**Hand-over after the customer visit: survey quadcopter with ground-penetrating radar**

The customer maps buried pipes and cables on slopes and soft ground where a radar cart can't go. They want a battery quadcopter carrying a 500 MHz ground-penetrating radar, complete and ready to fly.

**Volume.** 100 complete systems a year. We'll also sell the aircraft without radar, about 5,000 a year, so tooling for the aircraft can be shared. Tooling for the radar kit can't.

**Flight**
- Payload 2.7 kg: radar, its recording computer and whatever carries them.
- Take-off mass 9.0 kg.
- 25 minutes of loaded hover.
- 180 N of combined rotor thrust for gusts and climbing.
- A controlled landing after a battery fault.

**Survey**
- Hold 0.6 m above uneven ground without the pilot's help.
- Show a pipe 1.5 m down in dry sand.
- Place each trace within 50 mm.

**Handling**
- One person readies it without tools.
- It must pass a tailgate 1.0 m wide with the radar fitted.
- It lands on rough ground; allow 3 g.
- Showers, dust, 0 to 40 °C.

**Must fit what they own**
- Chargers for 44.4 V lithium packs.
- Radar test leads with 4-pole M8 plugs: D-coded for data, A-coded for supply.

**Cost.** Aim for a factory cost of 9,000 dollars, with no more than a quarter in parts made to our drawings, tooling included.

**Our shop.** We assemble and test in house and have a general machine shop. Around us are the usual suppliers of castings, forgings, sheet metal, composites, plastics, rubber, printed parts, finishing and circuit boards.

## Design

## What 9 kg and 25 minutes ask of the rotors

I first add up a mass budget: body 1.9, arms 0.88, motors 1.2, propellers 0.28, batteries 2.7, legs 0.3, computer and altimeter 0.2, radar 2.1. That is 9.6 kg, over the target, so I size for 9.6.

- Hover: 9.6 × 9.81 / 4 / cos 6° = 23.7 N a rotor. The rotors are tilted 6°.
- Full thrust: 180 / 4 = 45 N a rotor.
- Landing at 3 g: (9.6 − 2.1) × 29.4 / 2 = 110 N on each of two legs.

A 533 mm propeller needs about 0.7 N m at 3,200 rpm, or 235 W. Four take 940 W at the shaft, and about 1,150 W from the batteries with losses and electronics. Two packs of 5.9 Ah at 44.4 V hold 524 Wh, or 27 minutes. A 457 mm propeller would need about a sixth more rotor power and empty them in under 24.

## Layout: carrying a box under four rotors

| Choice | Taken | Alternative | Why it loses |
|---|---|---|---|
| Radar | fixed on two legs and four struts; the aircraft stands on it | slung on lines | a 1 m line swinging 10° moves the radar 174 mm, against 50 mm allowed |
| Transport | arms fold at the root | fixed arms | 740 + 533 = 1,273 mm won't pass the tailgate |
| | | plug-in arms | power, signal and coaxial contacts would be opened on every trip |
| Rotors | under the arms | above | the arm ends would lose their clear tops, where the aerials stand |
| Energy | two packs in parallel | one pack | one fault would stop all rotors |

Neighbouring discs clear each other by at least 70 mm. Rotor centres run about 177 mm above the radar's lid.

## A frame that doesn't twist

The core is a milled 6061 tray, 246 × 134 × 36 mm, with a 2 mm floor and walls at least 2 mm thick. A 0.8 mm aluminium lid closes it. With 2 mm walls and no openings, the closed section has a torsion constant near 330,000 mm⁴; the open tray has about 540. So the lid is structural. Hatches in it pass the leads.

## Folding without play

Full thrust bends the front fold with 45 N × 0.291 m = 13 N m. The 22 × 20 mm carbon tube sees 45 × 234 / 331 mm³ = 32 MPa where it leaves the hinge tongue.

A pin alone would leave play. Here the 6 mm pin only guides folding. An M33 × 1.5 sleeve screws onto the fork, and its cone pulls the tongue against the fork's ears. Rear pins lean 40°, so the rear arms rise past the front ones. A 600 N disc spring gives 600 × 0.23 × 4.7 mm × 2 faces = 1.3 N m of friction. A loose rear arm needs about 0.8.

| Axis | Needed | Available |
|---|---|---|
| Rotor, hover | 0.7 N m | 0.8 N m continuous |
| Rotor, full thrust | 1.4 N m at 4,500 rpm | 1.4 N m peak |
| Arm fold, unlocked | 0.8 N m | 1.3 N m friction |
| Sleeve, blades | by hand | grip flutes; friction washers |

The motors drive the hubs directly, with no reducer. Each shaft runs in two 688 bearings whose centres are 13 mm apart. Thrust passes from the bell to the lower inner ring. Each blade pivots between hub and strap, so its screw is held at both ends.

## Looking down, not up

Separate transmitting and receiving bow-ties, 232 mm long, lie side by side on a plastic floor. Each sits under an aluminium pan with 10 mm of foam under its top and 60 mm of foam rings down its sides. This is meant to keep echoes from the aircraft out of the traces. Flat panels on corner joiners make the 410 × 310 mm box.

A laser altimeter hangs on four silicone dampers ahead of the radar. Satellite antennas for centimetre positioning stand on the rear arm ends.

## Moulds where 5,000 aircraft share them

| Pieces | Material | Process | What it asks of the shape |
|---|---|---|---|
| Core frame | 6061 | milled | open pocket, round inner corners |
| Hinge forks, tongues | 7075 | turned, milled | round forms from bar |
| Lock sleeves, motor bases | 6061 | turned, milled | as above |
| Motor bells | 7075 | turned, milled | seats cut in one chucking |
| Propeller hubs; straps | 7075 | milled; laser-cut, reamed | both blade seats in one set-up |
| Covers, battery bay, sensor tray, battery shells | PC-ABS | moulded | draft; cross holes cut later |
| Motor mounts, leg sockets, blades | PA6-GF30 | moulded | cored walls; no thick lumps |
| Joiners, bumpers, leg fittings, computer case, aerial housings | PA12 | sintered | no draft; undercuts allowed |
| Radar walls and lid | 5052 | laser-cut | flat |
| Antenna shields | 5052 | laser-cut, folded | relieved corners |
| Radar floor | ASA | vacuum-formed | 8° draft |
| Absorbers | foam | die-cut | flat layers |

The cost aim decides this split. The aircraft's large shells justify moulds because the bare aircraft uses them too. At 100 a year the radar kit gets no injection moulds. The satellite antennas' necks stay sintered because their hollow form would trap a core.

Stators, magnet rings, carbon tubes, bearings, cells, cameras, altimeter and connectors are bought.

## Leads through a moving joint

Each arm's power, signal and coaxial leads run through the fork's 17 mm bore and pass beside the hinge knuckle, with slack in the fork. Rubber grommets hold them at both ends. The roof port supplies the computer on the right leg, which switches the radar's supply. Two leads follow a strut to the M8 sockets.

Sensor windows are glazed; the boards are still to be varnished. Belly and radar floor have drains, since water will get in beside the forks and through the openings in the radar's walls.

## Assembly and service

1. Bolt forks and leg sockets to the frame, then stack the power and flight boards.
2. Build the arms and motors, and lay their leads while the frame is open.
3. Close the frame; add battery bay, sensor tray, cameras and covers.
4. Fit altimeter, legs and computer, then the radar, which is built from its floor up.
5. Fit propellers, batteries and their latch last.

A quarter turn of one latch frees both packs. Four M4 bolts and two leads free the radar. Liquid thread-locker would crack PC-ABS, so the machine screws through it, and the latch's screw, need a dry nylon patch, which the parts list doesn't name yet.

## Check against the brief

| Target | Verdict |
|---|---|
| Payload 2.7 kg | missed within the take-off mass: the kit keeps to 2.1 + 0.2 + 0.3 = 2.6 kg, but brings the aircraft to 9.6 kg |
| Take-off 9.0 kg | missed: about 9.6 kg. With 0.6 kg less battery it would hover only 27 × 2.1 / 2.7 × (9.6 / 9.0)^1.5 = 23 minutes, so body and arms must be lightened, and their stiffness checked again |
| 25 min hover | to be tested: uses 91% of the charge, while packs are usually landed with a fifth left. Keeping that reserve takes more capacity as well as the lighter structure |
| 180 N thrust | to be tested: motors at their peak torque |
| Landing after a battery fault | to be tested: hover draws 26 A, which would load a 30 A fuse to 87% on one pack. The usual three-quarters load asks for 26 / 0.75 = 35 A, so each pack's fuse, 30 A in the model, must become 40 A, like its plug. On one pack the flight controller must cap the draw at 40 A; the pack's protection and leads are still to be checked at that current |
| Height hold, 1.5 m depth, 50 mm position | to be tested |
| No tools | missed: sleeves, blades and latch work by hand, but hand-tight sleeves need a catch against unscrewing, and arm stiffness with them is unproven |
| 1.0 m tailgate | met: arm ends fold to 150 mm from the centreline, blade tips lie within 275 mm of them, so at most 850 mm |
| 3 g landing | to be tested: leg tube 110 N × 36 mm / 270 mm³ = 15 MPa; bonds and bumpers unproven |
| Showers, dust, 0 to 40 °C | to be tested |
| Chargers, test leads | met for voltage and coding: 12 cells at 3.7 V, M8 sockets of both codings; the chargers' plug is still to be agreed |
| 9,000 dollars | not costed, nor is the quarter allowed for parts made to our drawings; both need prices for parts and tooling before release. Shared moulds, flat panels and a kit without injection moulds serve it |

**Weak spots**
- The extra 0.6 kg comes straight out of flight time and thrust margin.
- Full thrust draws 4 × 17 = 68 A through two time-lag fuses, 34 A each. That is 113% of the 30 A fuses now in the model. With 40 A fuses it is 85%, over the usual three quarters, so it is meant only for seconds.
- Tightening a sleeve to 3 N m by hand gives roughly 500 N. Keeping the joint face fully closed at 45 N would take over 2 kN. The sleeve carries the rest in tension, so arm stiffness needs a test. In hover a rear rotor turns an unlocked arm toward its fold with 23.7 × 0.253 × sin 40° = 3.9 N m, against 1.3 N m of friction, so each sleeve needs a hand-worked catch against unscrewing. Still to be worked out is one that holds at whatever angle the sleeve comes tight, and clears the folding arm.

The model that follows doesn't yet have the sleeve catches, the 40 A fuses, the screws' nylon patches, the boards' varnish or the lighter body and arms. All but the last must be in before any aircraft is released. Would you accept 9.6 kg at take-off, or should we price the lighter structure?

design.py (build123d, millimetres) builds the pieces and their assembly, and ends with product, the parts list, where each made piece names the folder of its shop programs. Its other words: bodies: what moves as one, the first standing still; joins: how the copies of a body hold; joints: a tree, each at 0 in the pose drawn; stops: copies that meet at the end of a range; followers: pushed along until they touch; order: each copy with the way it comes from, and how far; show: about six seconds of the product at work; yearly: how many are made in a year; spec: the ratings, loads, sizes and flows of such a product; drives: what moves each axis; tools: tool points with their payload; balances: it walks, flies, swims or balances; harnesses: wires and cables with their ends, holds and runs, cut to length; tolerances: datums, sizes and fits that matter, by piece. Part 1 of 4:

FILE: design.py
"""Folding survey quadcopter with a 500 MHz ground-penetrating radar. x forward, y left, z up."""
from contextlib import contextmanager
from math import atan, cos, pi, radians, sin, tan

from build123d import *


UP, DOWN, FORE, AFT, LEFT, RIGHT = (0, 0, 1), (0, 0, -1), (1, 0, 0), (-1, 0, 0), (0, 1, 0), (0, -1, 0)
ADD, CUT, KEEP = Mode.ADD, Mode.SUBTRACT, Mode.INTERSECT
SIDES = (1, -1)


def four(x, y):
    return [(x, y), (x, -y), (-x, y), (-x, -y)]


def both(*spots):
    return [(x, side * y) for x, y in spots for side in SIDES]


def around(radius, count, start=0):
    return [(radius * cos(radians(start + 360 * k / count)), radius * sin(radians(start + 360 * k / count))) for k in range(count)]


# Fits and fasteners
WALL, GAP, GLUE, LEAD_IN, BOARD = 2, 0.3, 0.2, 0.5, 1.6
M3_CLEAR, M4_CLEAR, SMALL_CLEAR, RIVET_HOLE = 3.4, 4.5, 2.6, 3.3
M3_SPOT_FACE, M4_SPOT_FACE = 11, 13  # room for a socket wrench
BEARING_PRESS = 0.015  # still tight in aluminium at 95 C
BUSH_PRESS, PIN_RIDGES, RUNNING = 0.03, 0.05, 0.03
RIVET_GRIP = 3.5
EDGE_BREAK = 0.2  # cut on the radar's panels and not drawn
PILOT, SMALL_PILOT = 2.3, 1.7  # for 2.9 and 2.2 thread-forming screws
DRAFT, LEAST_DRAFT, SHUT_OFF = 1, 0.6, 3  # degrees: on moulded walls, on hidden and polished ones, and where steel shuts on steel
VESTIGE = 0.5  # room for what is left of a gate

# Arms: motor x, y; heading; fold to motor; lean of the fold's pin; swing of the stowed blades
ARM_Z = 401
FRONT_ARM = (294, 370, 60, 291, -5, 150)
REAR_ARM = (-304, 300, 130, 253, 40, 120)
TUBE_D, TUBE_BORE = 22, 20
FOLD, FOLD_GAP, PIN_OFFSET = 116, 13, 7
PIN_D, PIN_PITCH, PIN_HEAD, PIN_TOP, PIN_END, PIN_THREAD, PIN_KEY, PIN_KEY_DEPTH = 6, 0.75, 8, 11.3, -12, 6, 4, 2.5  # M6 x 0.75
HINGE_D, FORK_LENGTH, FORK_BORE, FORK_SLOT = 30, 71, 17, 15
FORK_CHAMBER, CHAMBER_FROM, CHAMBER_TO = 23, -59, -23
FLANGE_D, FLANGE_LENGTH, SPIGOT_D, SPIGOT_LENGTH = 33, 11, 20, 3
FORK_SCREWS, FORK_THREAD_DEPTH, FORK_DRILL_DEPTH, DRIVER_HOLE, DRIVER_DEPTH = around(13, 8), 7, 8.5, 4.5, 14  # each arm takes four of the eight
DRIVER_SPOT_FACE, DRIVER_SPOT_DEPTH = 6, 5.3
FORK_STEP = (10, PIN_OFFSET)
TONGUE_NOSE, TONGUE_LAND, TONGUE_NECK, TONGUE_END, TONGUE_BORE, TONGUE_FLOOR = -6.5, 20, 24, 57, 16, 17
TONGUE_WIDTH, CABLE_WINDOW, CABLE_R, CABLE_Y = 11, (9, 12), 4.2, -4
BUSH_D, BUSH_FLANGE_D, BUSH_FLANGE, BUSH_LENGTH = 8, 12.5, 1, 12
BRAKE_D, BRAKE_T, DISC_T, DISC_H = 12.5, (FORK_SLOT - TONGUE_WIDTH) / 2, 0.7, 0.8  # friction washer and DIN 2093 disc spring
PIN_SEAT = TONGUE_WIDTH / 2 + BUSH_FLANGE + DISC_H
LOCK_THREAD, LOCK_PITCH, LOCK_FROM, LOCK_TO = 33, 1.5, -24, -14  # M33 x 1.5
SLEEVE_D, SLEEVE_TO, SLEEVE_BORE, SLEEVE_NECK, LOCK_RELIEF, RELIEF_TO, SLEEVE_TURNS = 38, 26, 30.1, 25, 33.4, 10, 28
SEAL_X, SEAL_BORE, SEAL_CORD, SEAL_GROOVE, SEAL_WIDTH = 17, 27.5, 1.5, 27.7, 2
TONGUE_RIVET, MOUNT_RIVET, MOUNT_RIVET_SEAT = 44, -35, 13.2
FLUTES, FLUTE_D, FLUTE_LENGTH = around(21.2, 10), 6, 27

# Arm tips: origin on the arm's axis over the motor, x outward
ROTOR_TILT, MOTOR_DROP = 6, 28
MOTOR = Pos(-1.5, 0, -MOTOR_DROP) * Rot(0, -ROTOR_TILT, 0)
MOUNT_TOP, MOUNT_X, MOUNT_LENGTH, MOUNT_WIDTH, MOUNT_R = 15, 3, 50, 33, 9
SOCKET_D, SOCKET_MOUTH, TUBE_STOP = 28, -45, -19
MOUNT_WALL, MOUNT_WAIST = 2.4, 7  # the room inside draws up and down from its waist
TIP_SCREWS, TIP_LID = both((-11, 12)), 2.5
TAB_Y, TAB_WIDTH, TAB_END, TAB_SCREW_Z, TAB_SEAT = (7.5, 13.8), 8, 7.4, 11, 17
LAMP_X, LAMP_Z, LENS_X, LENS, LAMP_BOARD = 23, -1, 28.5, (18, 24, 2), (20, 24)
LAMP_WINDOW = (15, 21)
AERIAL_X, AERIAL_Z, AERIAL = 14, 3, (0.8, 12, 38)
FIN = [(MOUNT_TOP + 1, 26, 30), (30, 22, 27), (85, 13, 20)]  # height, length, width
RTK_X, RTK_NECK, RTK_D, RTK_TOP_D, RTK_Z, RTK_TOP, PATCH_Z, PATCH_D = 16, 22, 54, 46, 29, 71, 52, 40

# Motor: origin on the base's top face, shaft downward
MOTOR_D, BASE_T, BASE_END, STATOR_SEAT, STATOR_SHOULDER = 67, 4.5, -21.5, 22, 26
BEARING_BORE, BEARING_D, BEARING_W, BEARING_Z, BEARING_SHOULDER = 8, 16, 5, (-8.5, -21.5), 14  # 688 with C3 play
STATOR_D, STATOR_TOP, STACK, SLOTS, POLES = 58, -9, 10, 24, 28
BELL_TOP, BELL_FLOOR, BELL_END, BELL_BORE, RING_Z, RING_H = -5.3, -23.5, -28, 65, -20, 12
BELL_NOSE, BELL_LEDGE = 10.4, 62
BELL_VENTS, VENT_D = around(22, 6), 13
MOTOR_SCREWS, MOTOR_LUG, LIMITER_D, LIMITER_FLANGE = four(16, 23), 6, 4.2, 0.5
# Round each motor screw in the mount: height, diameter, and the shift along the arm that keeps draft in spite of the rotor's tilt
SCREW_LUG = [(0, 7.2, -0.25), (4.8, 7.4, 0.25), (5.3, 8.6, 0.1), (25, 11.6, 1.1)]
SCREW_SEAT, SCREW_WELL = [(0, 8.6, 0), (MOTOR_LUG - LIMITER_FLANGE, 7.2, 0)], [(MOTOR_LUG - LIMITER_FLANGE, 6.2, 0), (25, 8.7, 1.1)]
LEAD_HOLE, LEAD_HOLE_D = (19, 0), 11
SHAFT_TOP, SHAFT_END, SHAFT_PRESS, CLIP_Z, CLIP_GROOVE, CLIP_WIDTH = -0.5, -32, 8.03, -3, 7.6, 0.9  # DIN 471 groove
SHAFT_JOURNAL = BEARING_BORE - 0.025  # slides through the inner rings by hand, with room for retaining compound
ESC_D, ESC_Z, ESC_SCREWS, ESC_PAD = 48, 3, both((0, 20)), (8, 34, 2.5)

# Propeller, 21 x 10 inch
PROP_D, PROP_PITCH, PIVOT_R, PIVOT_D, PIVOT_LENGTH, PIVOT_SEAT = 533, 254, 24, 6, 10, 1.5
HUB_T, HUB_R, HUB_END_R, HUB_BORE, HUB_SCREWS = 6, 16, 7, 8.1, both((0, 11))
SHIM, BLADE_ROOT, BLADE_EYE, GATE_FLAT, STRAP_T = 0.5, 4.4, 18, 8.6, 2.5
BLADE_FOLD = (-135, 124)
PIVOT_POSITION = 0.03  # tolerance zone of the blade screws' seats
# A blade is moulded on the cone that it flies on, so that its pull takes the bending off its neck
# radius, chord, thickness, share of the pitch angle, rise
BLADE = [(26, 17, 3.8, 0, -0.2), (40, 20, 3.9, 0.1, -0.3), (60, 35, 3.2, 0.5, -0.6), (85, 49, 3.5, 0.93, 1.5), (120, 47, 3, 1, 4), (160, 39, 2.6, 1, 6),
         (200, 31, 2.2, 1, 8), (235, 23, 1.9, 1, 9.5), (255, 16, 1.6, 1, 10.5), (PROP_D / 2, 9, 1.4, 1, 11)]
BLADE_EDGE = 0.9  # blunt edges

# Body: origin on the thrust axis at the arms' height
BODY = Pos(0, 0, ARM_Z)
FRAME_FRONT, FRAME_REAR, FRAME_SIDE, FRAME_H, FRAME_CORNER, FRAME_PAD, FRAME_R = 134, -112, 67, 18, 4, 6, 4.5
FRAME_FLOOR, FRAME_BOSS, FRAME_BOSS_D, WINDOW_R, SENSOR_PLUG = -16, -12, 8, 9, 12
FRAME_WINDOWS = [(0, 0, 48, 96), (-78, 0, 40, 56), (62, 0, 30, 64)]  # x, y, length, width
DECK_SCREW_X, DECK_SCREW_Y = (74, -58), 61
DECK_SCREWS = both(*[(x, DECK_SCREW_Y) for x in DECK_SCREW_X])
FRAME_LID, LID_SCREWS = 0.8, both((FRAME_FRONT - FRAME_PAD / 2, 20), (1.5, FRAME_SIDE - FRAME_PAD / 2), (FRAME_REAR + FRAME_PAD / 2, 19))
DECK_Z, HATCHES, COAMING = FRAME_H + FRAME_LID, [(76, 60, 84), (-70, 26, 21)], 1.5  # x, length, width
BELLY_SCREWS, STACK_SCREWS = both((70, 44), (-58, 44)), four(35, 47)
BELLY_STAND_OFF, BELLY_FLARE = WALL + 0.5, 0.6  # from the frame; the draft of its sides
BELLY = [(-29, 12), (-27, 6), (-23, 2), (-17, 0), (FRAME_H - GAP, -BELLY_FLARE)]  # height, inset
BELLY_ROOM = [(BELLY[0][0] + WALL, 12.5), (-25.3, 7), (-22, 3.7), (-17.5, WALL), (FRAME_H, WALL - BELLY_FLARE)]
BELLY_SEAT = -25
BELLY_DRAINS, BELLY_DRAIN_D = [(118, 0), (-96, 0)], 6  # let out the rain that runs in beside the forks
DECK_TOP, TRAY_Z, TRAY_TOP, SPINE, BULKHEAD, BULKHEAD_T, WAIST = 20.5, 110, 112, 12.6, 31, 2.5, 60
SPINE_REAR, LUG, SLIDE_Z = FRAME_REAR - BELLY_STAND_OFF - BELLY_FLARE, 5.8, 25.2
TRAY_RIBS, TRAY_RIB, TRAY_POST = (-88, -41), (2, 104, 8), (5, 6)
SPINE_SCREWS, BULKHEAD_SCREWS, TRAY_PEGS, TRAY_PEG_D = [(-100, 0), (0, 0)], both((36, 54)), [(27, 0), (-50, 0)], 4
# The nose's sides draw fore and aft from their widest line, and its cheeks upward
NOSE_LOW = [(128, 32), (95, 66.9), (69, 67.2), (60.6, WAIST), (13, WAIST)]
NOSE_HIGH = [(134, 34), (97, 67.9), (69, 68.2), (59.2, WAIST), (13, WAIST)]
NOSE_WIDEST, WAIST_OUTSIDE, WAIST_INSIDE = 71.8, (0.25, 0.25), (-1.1, -0.25)  # the waist's draft at its foot and its top
NOSE_SCREWS = [(37, 58), (37, 96)]  # x, z
LOUVRES, LOUVRE_PITCH, LOUVRE_GAP, LOUVRE_SLOPE, VENT_FRAME, MESH_H, MESH_T = 6, 5, 2, 35, 2.5, 36, 0.2
SLAT_DEPTH, SLAT_T = 3.6, 2
INLET, OUTLET = (125, 46, 46), (49.5, 56, 16, 79)  # inner face, width, height; x, inner face, width, height
BROW, SERIAL_AT, SERIAL = (68, 88, 105), (86, -67.8, 87), (13, 16)
ROOF_SIDE, ROOF_REAR = 65, -115
ROOF = [(136, 35), (98, 69), (80, 69), (72, ROOF_SIDE), (-106, ROOF_SIDE), (ROOF_REAR, 55)]
CROWN_X, CROWN_Z, CROWN_R, ROOF_EDGE = -35, 145, 1500, 7
ROOF_SCREWS, ROOF_POST = both((90, 36), (-88, 36)), 124
SENSOR_Z, WIDE_BASE, NARROW_BASE, SENSOR_DEPTH, SENSOR_H, SENSOR_SCREW, RANGER = 124, 124, 88, 7, 12, 22, 4.5
GLASS_SEAT, GLASS_T, GLASS_LEDGE, EYE_GLASS, RANGER_GLASS, BEZEL_D, BEZEL_FACE = 10, 1, 2.5, 13, 7.5, 19, 12.5
FACE_X, FRONT_SENSOR_Z, PILOT_Z, PILOT_SCREW, POD_D, POD_X = 104, 93, 113, 13, 30, 138
POD_GLASS, POD_APERTURE, POD_SEAT, POD_CHAMFER, POD_NOTCH = 22, 16, POD_X - 2.2, 0.7, 22
UP_SENSOR, DOWN_SENSOR_X = (-50, 0, 133), 96
PORT, PORT_SEAT, PORT_SCREW, PORT_BOLT = (2, -47, 132), 139, 16, 10
PORT_NOSE, PORT_DEPTH, PORT_SNOUT, ROOF_GASKET, ROOF_GAP = 6.65, 6.3, (11, 5), (32, 14, 0.5), 0.4  # USB Type-C
KNOB = (31, 0, 147)
BUTTON, BUTTON_D, BUTTON_PITCH, BUTTON_THREAD, BUTTON_DEPTH = (-74, 0, 143), 12, 0.75, 9, 16  # M12 x 0.75
POWER_BOARD, FLIGHT_BOARD, STACK_GAP = (80, 106), (80, 106), 12
VISION_BOARD, VISION_AT, VISION_SCREWS = (98, 56), (39.5, 0, 78), four(45, 24)
PROCESSOR, SINK, SINK_BASE, SINK_FINS, SINK_SCREWS, FAN = (24, 24, 3), (40, 40, 14), 3, 7, four(16, 16), (40, 10)
SINK_SPACER, PROCESSOR_PAD = 3.8, (22, 22, 1)
INERTIAL_X, INERTIAL_BOARD, INERTIAL_WEIGHT, INERTIAL_PADS, INERTIAL_PAD, INERTIAL_LEAD = -21, (30, 26), 4, four(10, 8), (8, 6), 14
LEAD_WINDOWS = [(*HATCHES[1][:2], 16), (INERTIAL_LEAD, 14, 18)]  # x, length, width

# Batteries: origin in the middle of the front face
PACK_LENGTH, PACK_WIDTH, PACK_HEIGHT, PACK_R, PACK_WALL, PACK_CAP = 149, 72, 83, 6, 1.6, 3
PLUG_GASKET, PLUG_GAP, PLUG_BODY, DATA_PITCH, SOCKET_BLOCK, SOCKET_SCREWS = (30, 22, 4), 2.7, (16, 10), 6, 4.5, both((0, 9.5))
PACK_X, PACK_Y, PACK_Z, RAIL, RAIL_H = BULKHEAD - PLUG_GAP, 49, 65, 5, 3
RAIL_MOUTHS, RAIL_FLARE, KEY_Y, KEY_WIDTH, PACK_LAP, PACK_GRIP = (-90, -107), (14, 5), 18, 8, (1, 1.2), 12
PACK_BUTTON, PACK_GAUGE = (21, 6), (-20, 6)
PACK_DRAFT, PACK_BEVEL, PACK_EDGE = 0.6, (13, 5), 1.5 * PACK_WALL
MOUTH_LEAN = 3  # of a shell's open end, where the mould shuts off
PACK_TAPER, MOUTH_SETBACK = (PACK_WIDTH / 2 * tan(radians(angle)) for angle in (PACK_DRAFT, MOUTH_LEAN))
CAP_SPIGOT, GATE_RELIEF = 8, (9, 1)
CELLS, CELLS_X, CELL_COUNT, CELL_PAD = (122, 60, 77), -22, 12, (100, 60, 6)  # the pads let the stack swell by a tenth
PACK_BOARD, PACK_BOARD_X, PACK_SCREWS, PLUG_Z, PLUG_PITCH = (64, 74), -18, four(27, 32), -29, 7.2
CELL_POSTS, CELL_TAPS = [(-19, -8), (19, -8)], [(4 * k - 20, 26) for k in range(11)]
LATCH_X, LATCH_LENGTH, LATCH_WIDTH, LATCH_T, LATCH_LAND, LATCH_RAMP = PACK_X - PACK_LENGTH + 0.15, 56, 24, PIVOT_LENGTH - 0.6, 5, 15
DETENTS, PLUNGER_D, PLUNGER_LENGTH, PLUNGER_BALL, PLUNGER_STROKE = around(8, 2), 4, 5, 3, 0.8
LATCH_BOSS, PLUNGER_BOSS, LATCH_INSERT = 10, 7.6, (5, 7)
SOCKET_COLLAR, SOCKET_WINDOW, DECK_WINDOW = [(17, 13.5), (5.5, 24.5)], (13.2, 9.7), (6.5, 18)

# Legs and struts
LEG_Y, BRANCH_Z, LEG_LEAN, LEG_D, LEG_FROM, LEG_TO = 132, 247, 17, 20, 10, 170
LEG_SOCKET_D, LEG_SOCKET_FROM, LEG_COLLAR, LEG_BOLT, BRANCH_BOLT, LEG_SCREWS, LEG_FLANGE, LEG_PLATE = 33, 122, 14, 132, 26, four(23, 10), 10, 56
LEG_BARREL = [(29, 0), (LEG_SOCKET_D, 3), (LEG_SOCKET_D, 17), (29, 19), (29, 22), (LEG_SOCKET_D, 25), (LEG_SOCKET_D, 48), (22, 55)]  # diameter, height over the mouth
LEG_ROOM, LEG_RIBS, LEG_WALL, LEG_FLANK, LEG_SEAT = (23, 25.4), 8, 2.8, 26.5, LEG_TO - LEG_SOCKET_FROM
LEG_COLUMNS, LEG_ROWS = [(7.6, 12.4), (20.2, 7.2)], [(36.6, 10.2), (49.3, 10)]  # middle and size of the pockets in a socket's back
POST_X, STRUT_SLOPE, STRUT_D, STRUT_FROM, STRUT_LENGTH, FITTING_D = 156, 20, 10, 14, 146, 14.5
STRUT_SOCKET, STRUT_PIN, STRUT_PIN_SEAT = 17, 12, 7.5
POST_SCREW, POST_FOOT, POST_BOLT, POST_CHEEK, POST_SLOT, POST_LENGTH = 13, 5, 15, 8.5, 8.3, 17
ELBOW_Z = BRANCH_Z - POST_X * tan(radians(STRUT_SLOPE))

# Onboard computer: origin on its back, y up the right leg, z outward
CASE, CASE_R, CASE_OFF, CASE_UP, SADDLES, SADDLE_SCREW = (84, 112, 32), 4, 16.5, 54, (8, 44), 15
COMPUTER = Pos(0, -LEG_Y, BRANCH_Z) * Rot(90 - LEG_LEAN, 0, 0) * Pos(0, CASE_UP, CASE_OFF)
CARRIER_BOARD, CARRIER_Z, CASE_SCREWS = (78, 106), 6, four(35, 49)
NET_X, FEED_Y, LINK_Y, HEIGHT_X = -20, -32, 28, 22
HOOD_X, HOOD = -14, (28, 18, 8)  # over the processor module's aerial
# Notches in the computer's walls: x, y, length, width, height above the board
CASE_NOTCHES = [(NET_X, (WALL - CASE[1]) / 2, 18, WALL, 15), ((CASE[0] - WALL) / 2, FEED_Y, WALL, 13, 11)]

# Altimeter bracket, in the body's frame
BRACKET_SCREWS, BRACKET_FOOT, BRACKET_Z, BRACKET_TOP = [(y, z) for y in (-9, 9) for z in (-9, 9)], 6, -16, -3
DAMPERS, DAMPER_H, DAMPER_NECK = both((208, 19), (234, 19)), 24, 6
ALTIMETER_X, ALTIMETER, ALTIMETER_SCREW, PLATE_T = 228, (36, 21, 13), 15, 2
GUARD_ROOT, GUARD_TIP, GUARD_D = Vector(146, 25, -11), Vector(191, 57, -72), 5
STAY_UP, STAY_REAR, STAY_FRONT = 76, Vector(-18, 100, -89), Vector(152, 14, -38)
STAY_SOCKET, STAY_BOLT, STAY_CHEEK = 31, 25, 6.5

# Radar
BOX_X, BOX_Y, BOX_H, PANEL, WALL_Z = 205, 155, 160, 1, 10
FLOOR_Z, FLOOR_T, FLOOR_DRAFT, FLOOR_R = 3, 1.5, 8, 6
LONG_X, SHORT_Y, ROWS, PAIR, LONG_PAIR_Z, SHORT_PAIR_Z = 189, 145, (149, 104, 21), 6.5, 62, 98
WINDOW_X, WINDOW_Y, WINDOW_TOP, ARCH_TOP, ARCH_R, LOW_SLOT = (17, 172), (14, 122), 99, 80, 28, 37
JOINER, JOINER_SCREW, BUMPER_W, BUMPER_H, BUMPER_T, BUMPER_SEAT = 10, 7, 30, 36, 5, 3
REFLECTOR, REFLECTOR_Z, PLATE, PLATE_Z, FILM = (155, 33), 119.5, (64, 27), 129, 0.5
BOWTIE_X, BOWTIE_BOARD, BOWTIE_T, FEED_HOLE = 97, (130, 250), 0.8, 14
SHIELD, SHIELD_TOP, SHIELD_T, SHIELD_R, SHIELD_RIVET, SHIELD_PAIR = (190, 286), 104.5, 0.5, 1, 19, 9
SHIELD_DEPTH, SHIELD_RELIEF, SHIELD_LUG = SHIELD_TOP - FLOOR_Z - FLOOR_T, 1, RIVET_GRIP - SHIELD_T
FLOOR_DRAINS, FLOOR_DRAIN_D = four(165, SHIELD[1] / 2), 8  # under the shields' rims, so that rain leaves from both their sides
FOAM, FOAM_T, FOAM_RIM, FOAM_RINGS = (186, 282), 10, 10, 6
RADAR_AT, RADAR_BOARD, RADAR_SCREWS, RADAR_DROP = (30, 10), (130, 80), four(60, 35), 12
RADAR_PORTS, M8_D, M8_PINS, PORT_GASKET, PORT_SQUEEZE = [(0, 18), (24, 18)], 8, [(0.6, 1.7), (-1.4, 1.1), (0.6, -1.7), (-1.4, -1.1)], 1.5, 0.3
M8_TOP = RADAR_DROP + 8

# Where the sockets and wire pads lie on the boards
PACK_VOLTS, BOWTIE_SPAN, BOWTIE_FLARE, BOWTIE_JACK, RADAR_JACKS = 44.4, 232, 43.6, (3, 0), [(56, 0), (-56, 0)]
ESC_POWER, ESC_PHASES, ESC_SIGNAL, ESC_LAMP, ESC_FETS_X = (-12.5, 0), [(LEAD_HOLE[0], y) for y in (-4, 0, 4)], (8, -6.2), (8, 6.5), 8
PACK_INLETS, ARM_OUTLETS, STACK_LINK = both((34, 18)), [(35, -35), (35, 35), (-35, 26), (-35, -26)], 36.7
ARM_SIGNALS = [(STACK_LINK, -32), (STACK_LINK, 32), (-STACK_LINK, 26), (-STACK_LINK, -26)]
RADIO_JACKS, RTK_JACKS = [(36, -39.5), (36, 39.5), (-36, 36), (-36, -36)], both((-36, 16))
LAMP_PADS, PACK_SIGNALS, INERTIAL_LINK = [(-1.5, -7), (1.5, -7)], both((STACK_LINK, 16)), [(-27, 0), (10, 0)]
VISION_PORTS = {"J1": (32, -20), "J2": (-30, -20), "J3": (-30, -11), "J4": (-40, -2)}
CAMERA_PORTS = [(41, -8), (27, 10), (-27, 10), (29, -2), (40, 10), (-40, 10), (-27, 1)]
CARRIER_PEGS, PEG_D = [(x, -44.9) for x in (NET_X - 5.7, NET_X + 5.7)], 3.2  # of the RJ45 jack


# Features
def on(at, way=UP, x_dir=None):
    return Plane(Vector(at), x_dir=x_dir, z_dir=Vector(way))


def oblong(plane, length, width, r=0):
    with BuildSketch(plane) as sketch:
        RectangleRounded(length, width, r) if r else Rectangle(length, width)
    return sketch.sketch


def disc(plane, d, other=None):
    with BuildSketch(plane) as sketch:
        Ellipse(d / 2, other / 2) if other else Circle(d / 2)
    return sketch.sketch


def outline(plane, corners, r=0, inset=0):
    turning = sum(a[0] * b[1] - a[1] * b[0] for a, b in zip(corners, corners[1:] + corners[:1]))
    with BuildSketch(plane) as sketch:
        Polygon(*(corners if turning > 0 else corners[::-1]), align=None)
        if inset:
            offset(amount=-inset, kind=Kind.INTERSECTION)
        if r:
            fillet(sketch.vertices(), r)
    return sketch.sketch


def plan(z, half, r=0, inset=0):
    """A level outline, mirrored about the fore-and-aft axis."""
    return outline(Plane.XY.offset(z), half + [(x, -y) for x, y in half[::-1]], r, inset)


def block(x, y, z, r=0, mode=ADD):
    """A pad or pocket between two values on each axis, with upright corners of radius r."""
    extrude(oblong(on((sum(x) / 2, sum(y) / 2, min(z))), abs(x[1] - x[0]), abs(y[1] - y[0]), r), abs(z[1] - z[0]), mode=mode)


def span(size, middle=0):
    return middle - size / 2, middle + size / 2


def boss(spots, way, d, length, mode=ADD):
    spots = spots if isinstance(spots, list) else [spots]
    extrude([disc(on(at, way), d).face() for at in spots], length, dir=Vector(way).normalized(), mode=mode)


def hole(spots, way, d, depth):
    boss(spots, way, d, depth, CUT)


def socket_bore(at, way, d, depth):
    """A blind bore with a lead-in at its mouth."""
    hole(at, way, d, depth)
    loft([disc(on(at, way), d + 2 * LEAD_IN), disc(on(at, way).offset(LEAD_IN), d)], mode=CUT)


def level(spots, z):
    return [(x, y, z) for x, y in spots]


def turned(profile, axis=Axis.Z, mode=ADD):
    """Revolves corners given as (diameter, place along the axis)."""
    across = Vector(LEFT) if abs(axis.direction.X) > 0.9 else Vector(FORE)
    plane = Plane(axis.position, x_dir=across, z_dir=across.cross(axis.direction))
    revolve(outline(plane, [(d / 2, h) for d, h in profile]), axis, mode=mode)


def taper(depth, angle=DRAFT):
    return depth * tan(radians(angle))


def drafted(x, y, z, r=0, mode=ADD, angle=DRAFT):
    """A moulded pad or pocket: it has its sizes at the first height, and narrows toward the second."""
    extrude(oblong(on((sum(x) / 2, sum(y) / 2, z[0]), (0, 0, z[1] - z[0]), FORE), abs(x[1] - x[0]), abs(y[1] - y[0]), r), abs(z[1] - z[0]), taper=angle, mode=mode)


def cone(spots, way, d, length, mode=ADD, angle=DRAFT):
    """A moulded boss or hole: d across at its spot, and wider along its way."""
    for at in spots if isinstance(spots, list) else [spots]:
        turned([(0, 0), (d, 0), (d + 2 * taper(length, angle), length), (0, length)], Axis(at, way), mode)


def tapped(spots, way, d, pitch, depth, drilled):
    hole(spots, way, d, depth)
    hole(spots, way, d - pitch, drilled)


def spot(place, *at):
    return (place * Pos(*at)).position


def heading(place, way):
    return spot(place, *way) - place.position


def facing(at, way, x_dir=None):
    return Location(on(at, way, x_dir))


class Arm:
    """One arm's frames. In the hinge's frame x runs outward, y is the side it folds to, and z is the pin."""

    def __init__(self, name, sizes, side, azimuth):
        x, y, angle, self.reach, lean, stow = sizes
        self.name, self.side, self.front = name, side, x > 0
        self.folds = side if self.front else -side
        self.spin = -self.folds
        self.tip = Pos(x, side * y, ARM_Z) * Rot(0, 0, side * angle)
        self.hinge = self.tip * Pos(-self.reach, 0, 0) * Rot(lean if self.folds > 0 else 180 - lean, 0, 0)
        self.seat = BODY.inverse() * self.hinge * Pos(-FORK_LENGTH, 0, 0)
        self.screws = [(y, z) for y, z in FORK_SCREWS if 5 < abs(spot(self.seat, 0, y, z).Z) < 11]
        self.motor = self.tip * MOTOR
        self.drive = self.motor * Rot(0, 0, 180)
        self.rotor = self.motor * Rot(0, 0, azimuth - side * angle)
        self.parked = 90 - azimuth + side * angle - self.folds * stow


ARMS = [Arm("front right", FRONT_ARM, -1, -52), Arm("front left", FRONT_ARM, 1, 67), Arm("rear left", REAR_ARM, 1, 38), Arm("rear right", REAR_ARM, -1, 0)]
REAR_ARMS = [arm for arm in ARMS if not arm.front]
# Vision modules: x along the bar, z the way they look
WIDE_SENSORS = [facing((2, side * 54, SENSOR_Z), (0, side, 0), FORE) for side in SIDES]
NARROW_SENSORS = [facing((-104, 0, SENSOR_Z), AFT, LEFT), facing(UP_SENSOR, UP, LEFT), facing((FACE_X, 0, FRONT_SENSOR_Z), FORE, LEFT),
                  facing((DOWN_SENSOR_X, 0, -FRAME_H), DOWN, LEFT)]
VISION = facing(VISION_AT, FORE, LEFT)
# Vents: x across, z outward from the face that carries the mesh
VENTS = [(facing((INLET[0], 0, INLET[2]), FORE, LEFT), INLET[1])]
VENTS += [(Pos(OUTLET[0], side * OUTLET[1], OUTLET[3]) * Rot(0, 0, -side * LEAST_DRAFT) * facing((0, 0, 0), (0, side, 0), (-side, 0, 0)), OUTLET[2]) for side in SIDES]
LEG = Rot(LEG_LEAN, 0, 0)
LEG_IN_BODY = Pos(0, LEG_Y, BRANCH_Z - ARM_Z) * LEG
LEG_MOUTH = LEG_IN_BODY * Pos(0, 0, LEG_SOCKET_FROM)
LEG_WAY = heading(LEG, UP)
STRUT_WAY = Vector(cos(radians(STRUT_SLOPE)), 0, -sin(radians(STRUT_SLOPE)))
STAY_WAY = (STAY_FRONT - STAY_REAR).normalized()
STAY = facing(STAY_REAR, STAY_WAY, LEG_WAY - STAY_WAY * LEG_WAY.dot(STAY_WAY))
GUARDS = [(Vector(GUARD_ROOT.X, side * GUARD_ROOT.Y, GUARD_ROOT.Z), Vector(GUARD_TIP.X, side * GUARD_TIP.Y, GUARD_TIP.Z)) for side in SIDES]


# Body
DOWN_SENSOR_SCREWS = both((DOWN_SENSOR_X, SENSOR_SCREW))


def frame_corners(wall=0, corner=0):
    """Half of the octagon whose slanted faces stand square to the arms."""
    corners = []
    for arm, end in ((ARMS[1], FRAME_FRONT - wall), (ARMS[2], FRAME_REAR + wall)):
        n = heading(arm.seat, FORE)
        c, y = n.dot(arm.seat.position) - corner, FRAME_SIDE - wall
        corners += [(end, (c - n.X * end) / n.Y), ((c - n.Y * y) / n.X, y)][::1 if arm.front else -1]
    return corners


def driver_holes(arms):
    """Where the axis of each fork screw leaves the far wall, and its way toward the screw."""
    holes = []
    for arm in arms:
        way = heading(arm.seat, FORE)
        heads = [spot(arm.seat, 0, y, z) for y, z in arm.screws]
        holes += [(head - way * ((head.Y + arm.side * (FRAME_SIDE + WALL)) / way.Y), way) for head in heads]
    return holes


def make_core_frame():
    def pad(x, half, depth):
        y = FRAME_SIDE - WALL
        return [(x + half + depth, y), (x + half, y - depth), (x - half, y - depth), (x - half - depth, y)]

    inner = frame_corners(WALL, FRAME_CORNER)
    pocket = [(FRAME_FRONT - FRAME_PAD, 23), (FRAME_FRONT - WALL, 27), *inner[:2], *pad(DECK_SCREW_X[0], 3, 8), *pad(0, 26, FRAME_PAD - WALL), *pad(DECK_SCREW_X[1], 3, 8), *inner[2:],
              (FRAME_REAR + WALL, 26), (FRAME_REAR + FRAME_PAD, 22)]
    with BuildPart() as part:
        extrude(plan(-FRAME_H, frame_corners(), 3), 2 * FRAME_H)
        extrude(plan(FRAME_FLOOR, pocket, FRAME_R), 2 * FRAME_H, mode=CUT)
        boss(level(STACK_SCREWS + BELLY_SCREWS + DOWN_SENSOR_SCREWS, FRAME_FLOOR), UP, FRAME_BOSS_D, FRAME_BOSS - FRAME_FLOOR)
        for x, y, length, width in FRAME_WINDOWS:
            block(span(length, x), span(width, y), (-FRAME_H, FRAME_FLOOR), WINDOW_R, CUT)
        hole((DOWN_SENSOR_X, 0, -FRAME_H), UP, SENSOR_PLUG, WALL)
        hole(level(DOWN_SENSOR_SCREWS, -FRAME_H), UP, 2.5, FRAME_H + FRAME_BOSS)
        hole(level(STACK_SCREWS + BELLY_SCREWS, -FRAME_H), UP, 3, FRAME_H + FRAME_BOSS)
        tapped(level(DECK_SCREWS + LID_SCREWS, FRAME_H), DOWN, 3, 0.5, 7, 9)
        for arm in ARMS:
            hole(arm.seat.position, heading(arm.seat, AFT), SPIGOT_D, FRAME_CORNER)
            hole([spot(arm.seat, 0, y, z) for y, z in arm.screws], heading(arm.seat, AFT), M3_CLEAR, FRAME_CORNER)
        for at, way in driver_holes(ARMS):
            hole(at, way, DRIVER_HOLE, DRIVER_DEPTH)
        for at, way in driver_holes(REAR_ARMS):
            hole(at, way, DRIVER_SPOT_FACE, DRIVER_SPOT_DEPTH)
        for side in SIDES:
            hole([(x, side * FRAME_SIDE, z) for x, z in LEG_SCREWS], (0, -side, 0), 3, FRAME_PAD)
        hole([(FRAME_FRONT, y, z) for y, z in BRACKET_SCREWS], AFT, 3, FRAME_PAD)
    return part.part


def make_frame_lid():
    """Closes the frame to a box, which takes the twist between the front and the rear arms: 1,900 N m/rad, and a first mode of 30 Hz."""
    with BuildPart() as part:
        extrude(plan(0, frame_corners(), 3, -1), FRAME_LID)
        for x, length, width in HATCHES:
            block(span(length + 2 * (COAMING + GAP), x), span(width + 2 * (COAMING + GAP)), (0, FRAME_LID), 8, CUT)
        hole(level(DECK_SCREWS + LID_SCREWS, 0), UP, 3.2, FRAME_LID)
    return part.part


def sensor_eyes(base):
    return [(x, EYE_GLASS) for x in span(base)] + [(x, RANGER_GLASS) for x in span(2 * RANGER)]


def sensor_barrels(place, base, reach):
    """Takes the barrels that carry a module's glasses out of the room in a cover."""
    for x, d in sensor_eyes(base):
        cone(spot(place, x, 0, GLASS_SEAT - 1), heading(place, UP), d + 3.4, reach, CUT, 4 if d == EYE_GLASS else DRAFT)


def sensor_windows(place, base, reach):
    """Two flared camera windows and the ranger's pair, through a cover, each with a ledge for its glass."""
    for x, d in sensor_eyes(base):
        mouth = d + GAP + (4 if d == EYE_GLASS else 0.5)
        turned([(0, -2), (d - GLASS_LEDGE, -2), (d - GLASS_LEDGE, 0), (d + GAP, 0), (d + GAP, GLASS_T + 0.2), (mouth, reach), (0, reach)], Axis(spot(place, x, 0, GLASS_SEAT), heading(place, UP)), CUT)


def belly_form(rows, r, mode=ADD):
    loft([plan(z, frame_corners(), r, inset - BELLY_STAND_OFF) for z, inset in rows], ruled=True, mode=mode)


def belly_notches(reach, mode):
    """For the forks, the leg sockets and the nose bracket; they widen toward the rim."""
    notches = [(arm.seat.position, heading(arm.seat, FORE), FLANGE_D - 0.6, FLANGE_D / 2 + 0.7, FLANGE_D / 2) for arm in ARMS]
    notches += [((0, side * FRAME_SIDE, 0), (0, side, 0), LEG_PLATE + 1, FRAME_H, 0) for side in SIDES] + [((FRAME_FRONT, 0, 0), FORE, 63, FRAME_H, 0)]
    for at, out, width, depth, r in notches:
        half = [(-depth, width / 2), (60 - depth, width / 2 + taper(60, SHUT_OFF))]
        extrude(outline(on(at, out, UP).offset(-1), half + [(z, -u) for z, u in half[::-1]], r), reach, mode=mode)


def make_belly_cover():
    floor = BELLY[0][0]
    with BuildPart() as part:
        belly_form(BELLY, 5.5)
        belly_form(BELLY_ROOM, 3.5, CUT)
        belly_notches(6, CUT)
        for x, y in BELLY_SCREWS:
            turned([(0, floor + 1), (10.2, floor + 1), (10, BELLY_SEAT + 0.5), (7.2, BELLY_SEAT + 2.5), (7, -FRAME_H), (0, -FRAME_H)], Axis((x, y, 0), UP))
        hole(level(BELLY_SCREWS, -FRAME_H), DOWN, M3_CLEAR, 12)
        cone(level(BELLY_SCREWS, BELLY_SEAT), DOWN, 6.5, 5, CUT)
        hole(level(BELLY_DRAINS, floor), UP, BELLY_DRAIN_D, WALL)
        sensor_windows(NARROW_SENSORS[3], NARROW_BASE, 6)
    return part.part


def pack_rails(mouth, z):
    rail = [(BULKHEAD, 0), (mouth + RAIL_FLARE[0], 0), (mouth, RAIL_FLARE[1]), (mouth, RAIL_FLARE[1] + 1.2), (mouth + 2 * RAIL_FLARE[0], 3), (BULKHEAD, 3)]
    for side, hand in four(1, 1):
        extrude(outline(Plane.XY.offset(z), [(x, side * PACK_Y + hand * (RAIL / 2 + GAP + y)) for x, y in rail]), RAIL_H)


def lead_windows():
    for x, length, width in LEAD_WINDOWS:
        block(span(length, x), span(width), (TRAY_Z - WALL, TRAY_TOP), 4, CUT)


def bulkhead_form(front, foot, half_width):
    back = [(BULKHEAD + taper(z - PACK_Z - PLUG_Z, LEAST_DRAFT), z) for z in (TRAY_Z, foot)]
    extrude(outline(Plane.XZ, [*back, (front, foot), (front, TRAY_Z)]), half_width, both=True)


def deck_windows(mode):
    """Through them the mould's core reaches under the bosses on the bulkhead."""
    front, (length, width) = BULKHEAD + BULKHEAD_T, DECK_WINDOW
    for side in SIDES:
        drafted((front, front + length), span(width, side * PACK_Y), (SLIDE_Z, FRAME_H), mode=mode, angle=-SHUT_OFF)


def bay_moulding():
    """Deck, spine and bulkhead in one. The spine is open below, where the frame's lid closes it."""
    front, (hatch, lead_hatch) = BULKHEAD + BULKHEAD_T, HATCHES
    with BuildPart() as room:
        drafted((SPINE_REAR + BULKHEAD_T, BULKHEAD - GAP), span(2 * (SPINE - WALL)), (FRAME_H, TRAY_Z - WALL), 2.5, angle=LEAST_DRAFT)
        fillet(room.faces().sort_by(Axis.Z)[-1].edges(), WALL / 2)
    with BuildPart() as part:
        block(span(3 * FRAME_FRONT), span(3 * FRAME_SIDE), (FRAME_H, DECK_TOP))
        drafted((SPINE_REAR, BULKHEAD + WALL), span(2 * SPINE), (DECK_TOP, TRAY_Z), angle=LEAST_DRAFT)
        bulkhead_form(front, DECK_TOP, WAIST - WALL)
        fillet([edge for edge in part.edges() if edge.is_interior], WALL / 2)
        extrude(plan(FRAME_H, frame_corners(), 5.5, -BELLY_STAND_OFF - BELLY_FLARE), TRAY_Z, mode=KEEP)
        extrude(plan(FRAME_H, frame_corners(), 3, -1 - GAP), FRAME_LID, mode=CUT)
        pack_rails(RAIL_MOUTHS[0], DECK_TOP)
        for y, d in [(0, LATCH_BOSS)] + [(y, PLUNGER_BOSS) for y, _ in DETENTS]:
            cone((LATCH_X, y, PACK_Z), FORE, d, LATCH_INSERT[1])
        hole((LATCH_X, 0, PACK_Z), FORE, *LATCH_INSERT)
        hole([(LATCH_X, y, PACK_Z) for y, _ in DETENTS], FORE, PLUNGER_D, PLUNGER_LENGTH)
        block(span(13, lead_hatch[0]), span(lead_hatch[2] + 2 * COAMING), (FRAME_H, DECK_Z))  # lips keep the leads off the lid's edge
        add(room.part, mode=CUT)
        lead_windows()
        block(span(hatch[1] + 2 * COAMING, hatch[0]), span(hatch[2] + 2 * COAMING), (FRAME_H, DECK_TOP + COAMING), 7.7)
        block(span(hatch[1], hatch[0]), span(hatch[2]), (FRAME_H, DECK_TOP + COAMING), 7.7 - COAMING, CUT)
        for side in SIDES:
            key = side * (PACK_Y - KEY_Y)
            block((FRAME_REAR, FRAME_REAR + 20), span(KEY_WIDTH, key), (DECK_TOP, DECK_TOP + RAIL_H))  # stops a pack that is upside down
            block((FRAME_REAR + WALL, FRAME_REAR + 20 - WALL), span(KEY_WIDTH - 2 * WALL, key), (DECK_Z, DECK_TOP + RAIL_H - WALL), 1, CUT)
            block((front - WALL, front + 8.5), span(22, side * PACK_Y), (DECK_TOP, DECK_TOP + COAMING), 1)
        deck_windows(CUT)
        for side in SIDES:
            contact = Vector(front + SOCKET_BLOCK, side * PACK_Y, PACK_Z + PLUG_Z)
            for width, height in SOCKET_COLLAR:
                extrude(oblong(on(contact, FORE, LEFT).offset(-SOCKET_BLOCK - GAP), width, height, 2), SOCKET_BLOCK + GAP, taper=DRAFT)
            extrude(oblong(on(contact, AFT, LEFT), *SOCKET_WINDOW, 1), SOCKET_BLOCK + BULKHEAD_T + GAP, taper=DRAFT, mode=CUT)
            hole([contact + Vector(0, 0, z) for _, z in SOCKET_SCREWS], AFT, SMALL_PILOT, SOCKET_BLOCK + BULKHEAD_T + GAP)
            for x, z in NOSE_SCREWS:
                extrude(oblong(on((front, side * (WAIST - WALL - 4), z), FORE, LEFT), 8, LUG, 0.5), x + LUG / 2 - front, taper=DRAFT)
        seats = [spot(VISION, x, y, 0) for x, y in VISION_SCREWS]
        cone(seats, AFT, 6.5, VISION_AT[0] - front)
        hole(seats, AFT, PILOT, VISION_AT[0] - BULKHEAD)
        for x, y in BULKHEAD_SCREWS:
            extrude(oblong(on((front, y, TRAY_Z), FORE, LEFT), LUG, 19, 1), x + LUG / 2 - front, taper=DRAFT)
        split(bisect_by=Plane.XY.offset(TRAY_Z), keep=Keep.BOTTOM)
        cone(level(SPINE_SCREWS, TRAY_Z - 9.5), UP, LUG, 9)
        hole(level(SPINE_SCREWS + BULKHEAD_SCREWS, TRAY_Z), DOWN, PILOT, 8.3)
        cone(level(TRAY_PEGS, TRAY_TOP), DOWN, TRAY_PEG_D - GLUE, TRAY_TOP - TRAY_Z, angle=SHUT_OFF)
        hole(level(DECK_SCREWS, FRAME_H), UP, M3_CLEAR, 3)
        hole(level(LID_SCREWS, FRAME_H), UP, 6.4, DECK_TOP - FRAME_H)
    return part.part


def make_battery_bay():
    moulding = bay_moulding()
    with BuildPart() as part:
        add(moulding)
        for side in SIDES:
            hole([(x, side * WAIST, z) for x, z in NOSE_SCREWS], (0, -side, 0), PILOT, WALL + 8)
    return part.part


def tray_seats():
    """Where the cameras that look forward, back and sideways are screwed to their posts, and the way of each screw."""
    seats = [(spot(place, x, 0, 0), heading(place, DOWN)) for place in WIDE_SENSORS + NARROW_SENSORS[:3:2] for x in span(2 * SENSOR_SCREW)]
    return seats + [(Vector(FACE_X, y, PILOT_Z), Vector(AFT)) for y in span(2 * PILOT_SCREW)]

def tray_moulding():
    """Pegged and screwed onto spine and bulkhead; it carries the packs' upper rails, the cameras and the top cover."""
    width, depth = TRAY_POST
    with BuildPart() as part:
        extrude(plan(TRAY_Z, ROOF, 7, WALL + GAP - taper(SENSOR_Z - TRAY_TOP)), TRAY_TOP - TRAY_Z)
        split(bisect_by=Plane.YZ.offset(ROOF_REAR + WALL + VESTIGE))
        block((42, 80), span(98), (TRAY_Z, TRAY_TOP), 6, CUT)
        block((FACE_X, 140), span(36), (TRAY_Z, TRAY_TOP), mode=CUT)
        lead_windows()
        for x in TRAY_RIBS:
            drafted(span(TRAY_RIB[0], x), span(TRAY_RIB[1]), (TRAY_TOP, TRAY_TOP + TRAY_RIB[2]), angle=LEAST_DRAFT)
        fillet([edge for edge in part.edges().filter_by(Plane.XY) if edge.is_interior], WALL / 2)
        pack_rails(RAIL_MOUTHS[1], TRAY_Z - RAIL_H)
        cups = [(INERTIAL_X + x, y, TRAY_TOP) for x, y in INERTIAL_PADS]
        boss(cups, UP, INERTIAL_PAD[0] + 3, 1)
        hole(cups, UP, INERTIAL_PAD[0] + GAP, 1)
        for seat, way in tray_seats():
            foot, end = (TRAY_TOP, seat.Z + 4) if seat.Z > TRAY_Z else (TRAY_Z, seat.Z - 4)
            middle = seat + way * (depth / 2 - taper(abs(seat.Z - foot) - SENSOR_H / 4, LEAST_DRAFT))
            along, across = (depth, width) if abs(way.X) > 0.5 else (width, depth)
            drafted(span(along, middle.X), span(across, middle.Y), (foot, end), 0.6, angle=LEAST_DRAFT)
        posts = [(spot(NARROW_SENSORS[1], x, 0, 0), 5, SMALL_PILOT) for x in span(2 * SENSOR_SCREW)] + [(Vector(x, *PORT[1:]), 5, SMALL_PILOT) for x in span(2 * PORT_SCREW, PORT[0])]
        for top, d, pilot in posts + [(Vector(at), 6.5, PILOT) for at in level(ROOF_SCREWS, ROOF_POST)]:
            cone(top, DOWN, d, top.Z - TRAY_TOP, angle=LEAST_DRAFT)
            hole(top, DOWN, pilot, 4 * pilot)
        for side in SIDES:  # webs tie the port's posts to their neighbours
            drafted([PORT[0] + side * x for x in (PORT_SCREW, SENSOR_SCREW)], span(WALL, PORT[1] - 1.5), (TRAY_TOP, SENSOR_Z - WALL), angle=LEAST_DRAFT)
        hole(level(SPINE_SCREWS + BULKHEAD_SCREWS, TRAY_Z), UP, M3_CLEAR, WALL)
        for (x, y), slot in zip(TRAY_PEGS, (0, 1)):
            block(span(TRAY_PEG_D + GLUE + slot, x), span(TRAY_PEG_D + GLUE, y), (TRAY_Z, TRAY_TOP), TRAY_PEG_D / 2, CUT)
    return part.part


def make_sensor_tray():
    moulding = tray_moulding()
    with BuildPart() as part:
        add(moulding)
        for seat, way in tray_seats():
            hole(seat - way, way, SMALL_PILOT, TRAY_POST[1] + 2)
    return part.part


def louvre_heights(count=LOUVRES):
    return [(k - (count - 1) / 2) * LOUVRE_PITCH for k in range(count)]


def inlet_slats():
    """Sections, as x and z, of slats that fall outward, so that rain runs off; each ends just above the next, where the mould's halves meet."""
    rear, front, fall = INLET[0], INLET[0] + SLAT_DEPTH, taper(SLAT_DEPTH, LOUVRE_SLOPE)
    tops = [INLET[2] + z + (SLAT_T + fall) / 2 for z in louvre_heights(LOUVRES - 1)]
    return [[(rear, top), (front, top - fall), (front, top - fall - SLAT_T), (rear, top - SLAT_T)] for top in tops]


def outlet_slots(place):
    """Milled slots that fall outward, so that rain runs off and none flies straight in."""
    return [place * Pos(0, z) * Rot(LOUVRE_SLOPE, 0, 0) for z in louvre_heights()]


def nose_form(inset):
    sections = []
    for z, half, flare in zip((DECK_TOP, TRAY_Z - GAP), (NOSE_LOW, NOSE_HIGH), WAIST_INSIDE if inset else WAIST_OUTSIDE):
        waist = [(x, y + end * flare) for (x, y), end in zip(half[-2:], SIDES)]
        sections.append(plan(z, half[:-2] + waist, 8 - inset / 2, inset))
    loft(sections)


def nose_edges():
    """Trims the cover's rear edge, and its lower edge, which rises both ways from the parting line and keeps the gate's vestige off the deck."""
    rear, lowest, front = (DECK_TOP + VESTIGE + taper(abs(x - NOSE_WIDEST), LEAST_DRAFT) for x in (BULKHEAD, NOSE_WIDEST, POD_X))
    sill = [(BULKHEAD, rear + 2), (NOSE_WIDEST, lowest + 2), (NOSE_WIDEST, lowest), (POD_X, front)]
    extrude(outline(Plane.XZ, [(0, 0), (0, TRAY_TOP), (BULKHEAD, TRAY_TOP), *sill, (POD_X, 0)]), 75, both=True, mode=CUT)


def nose_moulding():
    with BuildPart() as hollow:
        nose_form(WALL)
        sensor_barrels(NARROW_SENSORS[2], NARROW_BASE, 26)
        extrude(oblong(on((INLET[0] + 9, 0, INLET[2]), AFT, LEFT), INLET[1] + 1, MESH_H + 1, 2), 9, taper=SHUT_OFF, mode=CUT)
        for side, (place, width) in zip(SIDES, VENTS[1:]):
            pad = [(side * (taper(z, LEAST_DRAFT) - end * width / 2), z) for end in SIDES for z in span(MESH_H + 2 + end / 2)[::end]]
            extrude(outline(Plane(place), pad), 9, mode=CUT)
    with BuildPart() as part:
        nose_form(0)
        for side in SIDES:
            turned([(0, BROW[0]), (2, BROW[0]), (5, NOSE_WIDEST), (4.6, BROW[1] - 1), (3, BROW[1]), (0, BROW[1])], Axis((0, side * 67.2, BROW[2]), FORE))
        add(hollow.part, mode=CUT)
        nose_edges()
        cone((125, 0, PILOT_Z), FORE, POD_NOTCH, 15, CUT)
        sensor_windows(NARROW_SENSORS[2], NARROW_BASE, 26)
        extrude(oblong(Plane(VENTS[0][0]).offset(9), INLET[1] - 2 * VENT_FRAME, LOUVRES * LOUVRE_PITCH, 1), -9, taper=DRAFT, mode=CUT)
        for slat in inlet_slats():
            extrude(outline(Plane.XZ, slat), INLET[1] / 2 - 1, both=True)
    return part.part


def make_nose_cover():
    """The outlets and the screws' holes lie across the pull, and are cut after moulding."""
    moulding = nose_moulding()
    with BuildPart() as part:
        add(moulding)
        for place, width in VENTS[1:]:
            with BuildSketch(*map(Plane, outlet_slots(place))):
                SlotOverall(width - 2 * VENT_FRAME, LOUVRE_GAP)
            extrude(amount=8, both=True, mode=CUT)
        hole([(x, -70, z) for x, z in NOSE_SCREWS], LEFT, M3_CLEAR, 140)
    return part.part


def roof(inset):
    """The crowned roof, or the room inside it."""
    with BuildPart() as part:
        extrude(plan(TRAY_Z - inset, ROOF, 9 - inset, inset - taper(SENSOR_Z - TRAY_Z + inset)), 50, taper=DRAFT)
        with Locations((CROWN_X, 0, CROWN_Z - CROWN_R)):
            Sphere(CROWN_R - inset, rotation=(90, 0, 0), mode=KEEP)
        fillet(part.faces().filter_by(GeomType.SPHERE).edges(), ROOF_EDGE - inset)
    return part.part


def ridged(at, way):
    """Drafts an upright face up and down from the parting line through its middle."""
    for side in SIDES:
        split(bisect_by=on(at, Vector(way) + Vector(0, 0, side * taper(1, LEAST_DRAFT))), keep=Keep.BOTTOM)


def pod_form():
    """The pilot camera's bezel. Its back is flush with the cover's inside, so that the core draws past it."""
    with BuildPart() as part:
        cone((POD_X, 0, PILOT_Z), AFT, POD_D, 5)
        ridged((POD_X, 0, PILOT_Z), FORE)
        split(bisect_by=on((ROOF[0][0] - WALL, 0, SENSOR_Z), (1, 0, taper(1))))
    return part.part


def side_bezels(place):
    with BuildPart() as part:
        extrude(oblong(Plane(place).offset(GLASS_SEAT - 1), 26, 15, 7.4), 3)
        ridged(spot(place, 0, 0, GLASS_SEAT + 2), heading(place, UP))
        cone([spot(place, x, 0, BEZEL_FACE) for x in span(WIDE_BASE)], heading(place, DOWN), BEZEL_D, BEZEL_FACE - GLASS_SEAT + 1, angle=SHUT_OFF)
        ridged(spot(place, 0, 0, BEZEL_FACE), heading(place, UP))
    return part.part


def roof_flanks(mode):
    """Under the side bezels the draft runs the other way, so that the mould parts through them."""
    depth = SENSOR_Z - TRAY_Z + 1
    for side in SIDES:
        flank = [(WIDE_SENSORS[0].position.X + end * ((WIDE_BASE + BEZEL_D) / 2 + GAP + taper(z, SHUT_OFF)), -z) for end in SIDES for z in (0, depth)[::end]]
        face = on((0, side * ROOF_SIDE, SENSOR_Z), (0, -1, side * taper(1, LEAST_DRAFT)), FORE)
        extrude(outline(face, flank), 40, dir=(0, side, 0), mode=mode)


def top_moulding():
    skin, room, pod, bezels = roof(0), roof(WALL), pod_form(), [side_bezels(place) for place in WIDE_SENSORS]
    with BuildPart() as hollow:
        add(room)
        drafted(span(55, PORT[0]), (-80, -34.5), (150, PORT_SEAT - WALL), 5.5, CUT, SHUT_OFF)
        cone(level(ROOF_SCREWS, ROOF_POST), UP, 9.5, 30, CUT)
        sensor_barrels(NARROW_SENSORS[1], NARROW_BASE, 4)
    with BuildPart() as part:
        add(skin)
        roof_flanks(CUT)
        add(bezels)
        add(hollow.part, mode=CUT)
        add(pod)
        sensor_windows(NARROW_SENSORS[1], NARROW_BASE, 8)
        hole(level(ROOF_SCREWS, ROOF_POST), UP, M3_CLEAR, WALL)
        cone(level(ROOF_SCREWS, ROOF_POST + WALL), UP, 6.5, 30, CUT)
        drafted(span(51.2, PORT[0]), (-75, -36.4), (150, PORT_SEAT), 3.6, CUT, SHUT_OFF)
        block(span(PORT_SNOUT[0] + 2 * GAP, PORT[0]), span(PORT_SNOUT[1] + 2 * GAP, PORT[1]), (PORT[2], PORT_SEAT), 2, CUT)
        hole([(x, PORT[1], PORT_SEAT) for x in span(2 * PORT_BOLT, PORT[0])], DOWN, M3_CLEAR, WALL)
        turned([(0, 0), (10, 0), (10.2, 4.5), (8.2, 4.5), (8, 9), (0, 9)], Axis(KNOB, DOWN))
        hole(KNOB, DOWN, 4, 7.5)
        cone(Vector(BUTTON) - Vector(0, 0, WALL), UP, BUTTON_D + 7, WALL, angle=SHUT_OFF)
        cone(BUTTON, UP, BUTTON_D + 3, 5, CUT)
    return part.part


def make_top_cover():
    """The windows across the pull, and the button's hole, are cut after moulding."""
    moulding = top_moulding()
    with BuildPart() as part:
        add(moulding)
        for place, base in [(NARROW_SENSORS[0], NARROW_BASE)] + [(place, WIDE_BASE) for place in WIDE_SENSORS]:
            for x, d in sensor_eyes(base):
                hole(spot(place, x, 0, GLASS_SEAT), heading(place, DOWN), d - GLASS_LEDGE, WALL)
                socket_bore(spot(place, x, 0, BEZEL_FACE), heading(place, DOWN), d + GAP, BEZEL_FACE - GLASS_SEAT)
        seat = POD_GLASS + GLUE
        turned([(0, POD_SEAT - WALL), (POD_APERTURE, POD_SEAT - WALL), (POD_APERTURE, POD_SEAT), (seat, POD_SEAT), (seat, POD_X - POD_CHAMFER), (seat + 2 * POD_CHAMFER, POD_X), (0, POD_X)],
               Axis((0, 0, PILOT_Z), FORE), CUT)
        hole(BUTTON, DOWN, BUTTON_D + GAP, WALL)
    return part.part


def pack_section(x, inset=0):
    """Crowned by the draft of the two shells."""
    y, z = PACK_WIDTH / 2 - inset, PACK_HEIGHT / 2 - inset
    with BuildSketch(Plane.YZ.offset(x)) as sketch:
        Polygon((0, -z), (y, PACK_TAPER - z), (y, z - PACK_TAPER), (0, z), (-y, z - PACK_TAPER), (-y, PACK_TAPER - z), align=None)
        fillet([v for v in sketch.vertices() if abs(v.X) > 1], PACK_R - inset)
    return sketch.sketch


def shell_form(inset):
    """A battery shell's outside, or the room in it, from the seam on y = 0."""
    with BuildPart() as part:
        loft([outline(Plane.XZ.offset(-y), [(x, side * (PACK_HEIGHT / 2 - less)) for side in SIDES for x in (less - PACK_LENGTH, 0)[::side]])
              for y, less in ((0, inset), (PACK_WIDTH / 2 - inset, inset + PACK_TAPER))])
        fillet(part.faces().sort_by(Axis.Y)[-1].edges().filter_by(Axis.X), PACK_R - inset)
        split(bisect_by=on((PACK_BEVEL[0] - PACK_LENGTH, PACK_WIDTH / 2, 0), (PACK_BEVEL[1], -PACK_BEVEL[0], 0)).offset(inset))
        fillet([e for e in part.faces().sort_by(Axis.X)[:2].edges() if e.center().Y > 1], PACK_EDGE - inset)
        split(bisect_by=on((-PACK_CAP, 0, 0), heading(Rot(0, 0, MOUTH_LEAN), AFT)))
    return part.part


def shell_lap(side, play, mode):
    """The seam's step: a tongue on one edge, and its rebate on the other."""
    inside = PACK_HEIGHT / 2 - PACK_WALL
    block((10 - PACK_LENGTH - play, -12 + play), (0, -side * (PACK_LAP[1] + play)), (side * (inside - play), side * (inside + PACK_LAP[0] + play)), mode=mode)


def make_battery_shell():
    skin, room = shell_form(0), shell_form(PACK_WALL)
    with BuildPart() as part:
        add(skin)
        for side in SIDES:
            block((-PACK_LENGTH + 6, -PACK_CAP - 1), span(RAIL), (side * (PACK_HEIGHT / 2 - 1), side * (PACK_HEIGHT / 2 + RAIL_H - GAP)), RAIL / 2 - 0.1)
        extrude(oblong(on((1 - PACK_LENGTH, 0, 0), AFT, UP), 40, 3, 1), PACK_GRIP)  # finger grip with a lip
        extrude(oblong(on((-PACK_GRIP - PACK_LENGTH, 0, 0), FORE, UP), 40, 8, 1), 2)
        split(bisect_by=Plane.XZ, keep=Keep.BOTTOM)
        add(room, mode=CUT)
        shell_lap(1, 0, ADD)
        shell_lap(-1, GLUE / 2, CUT)
    return part.part
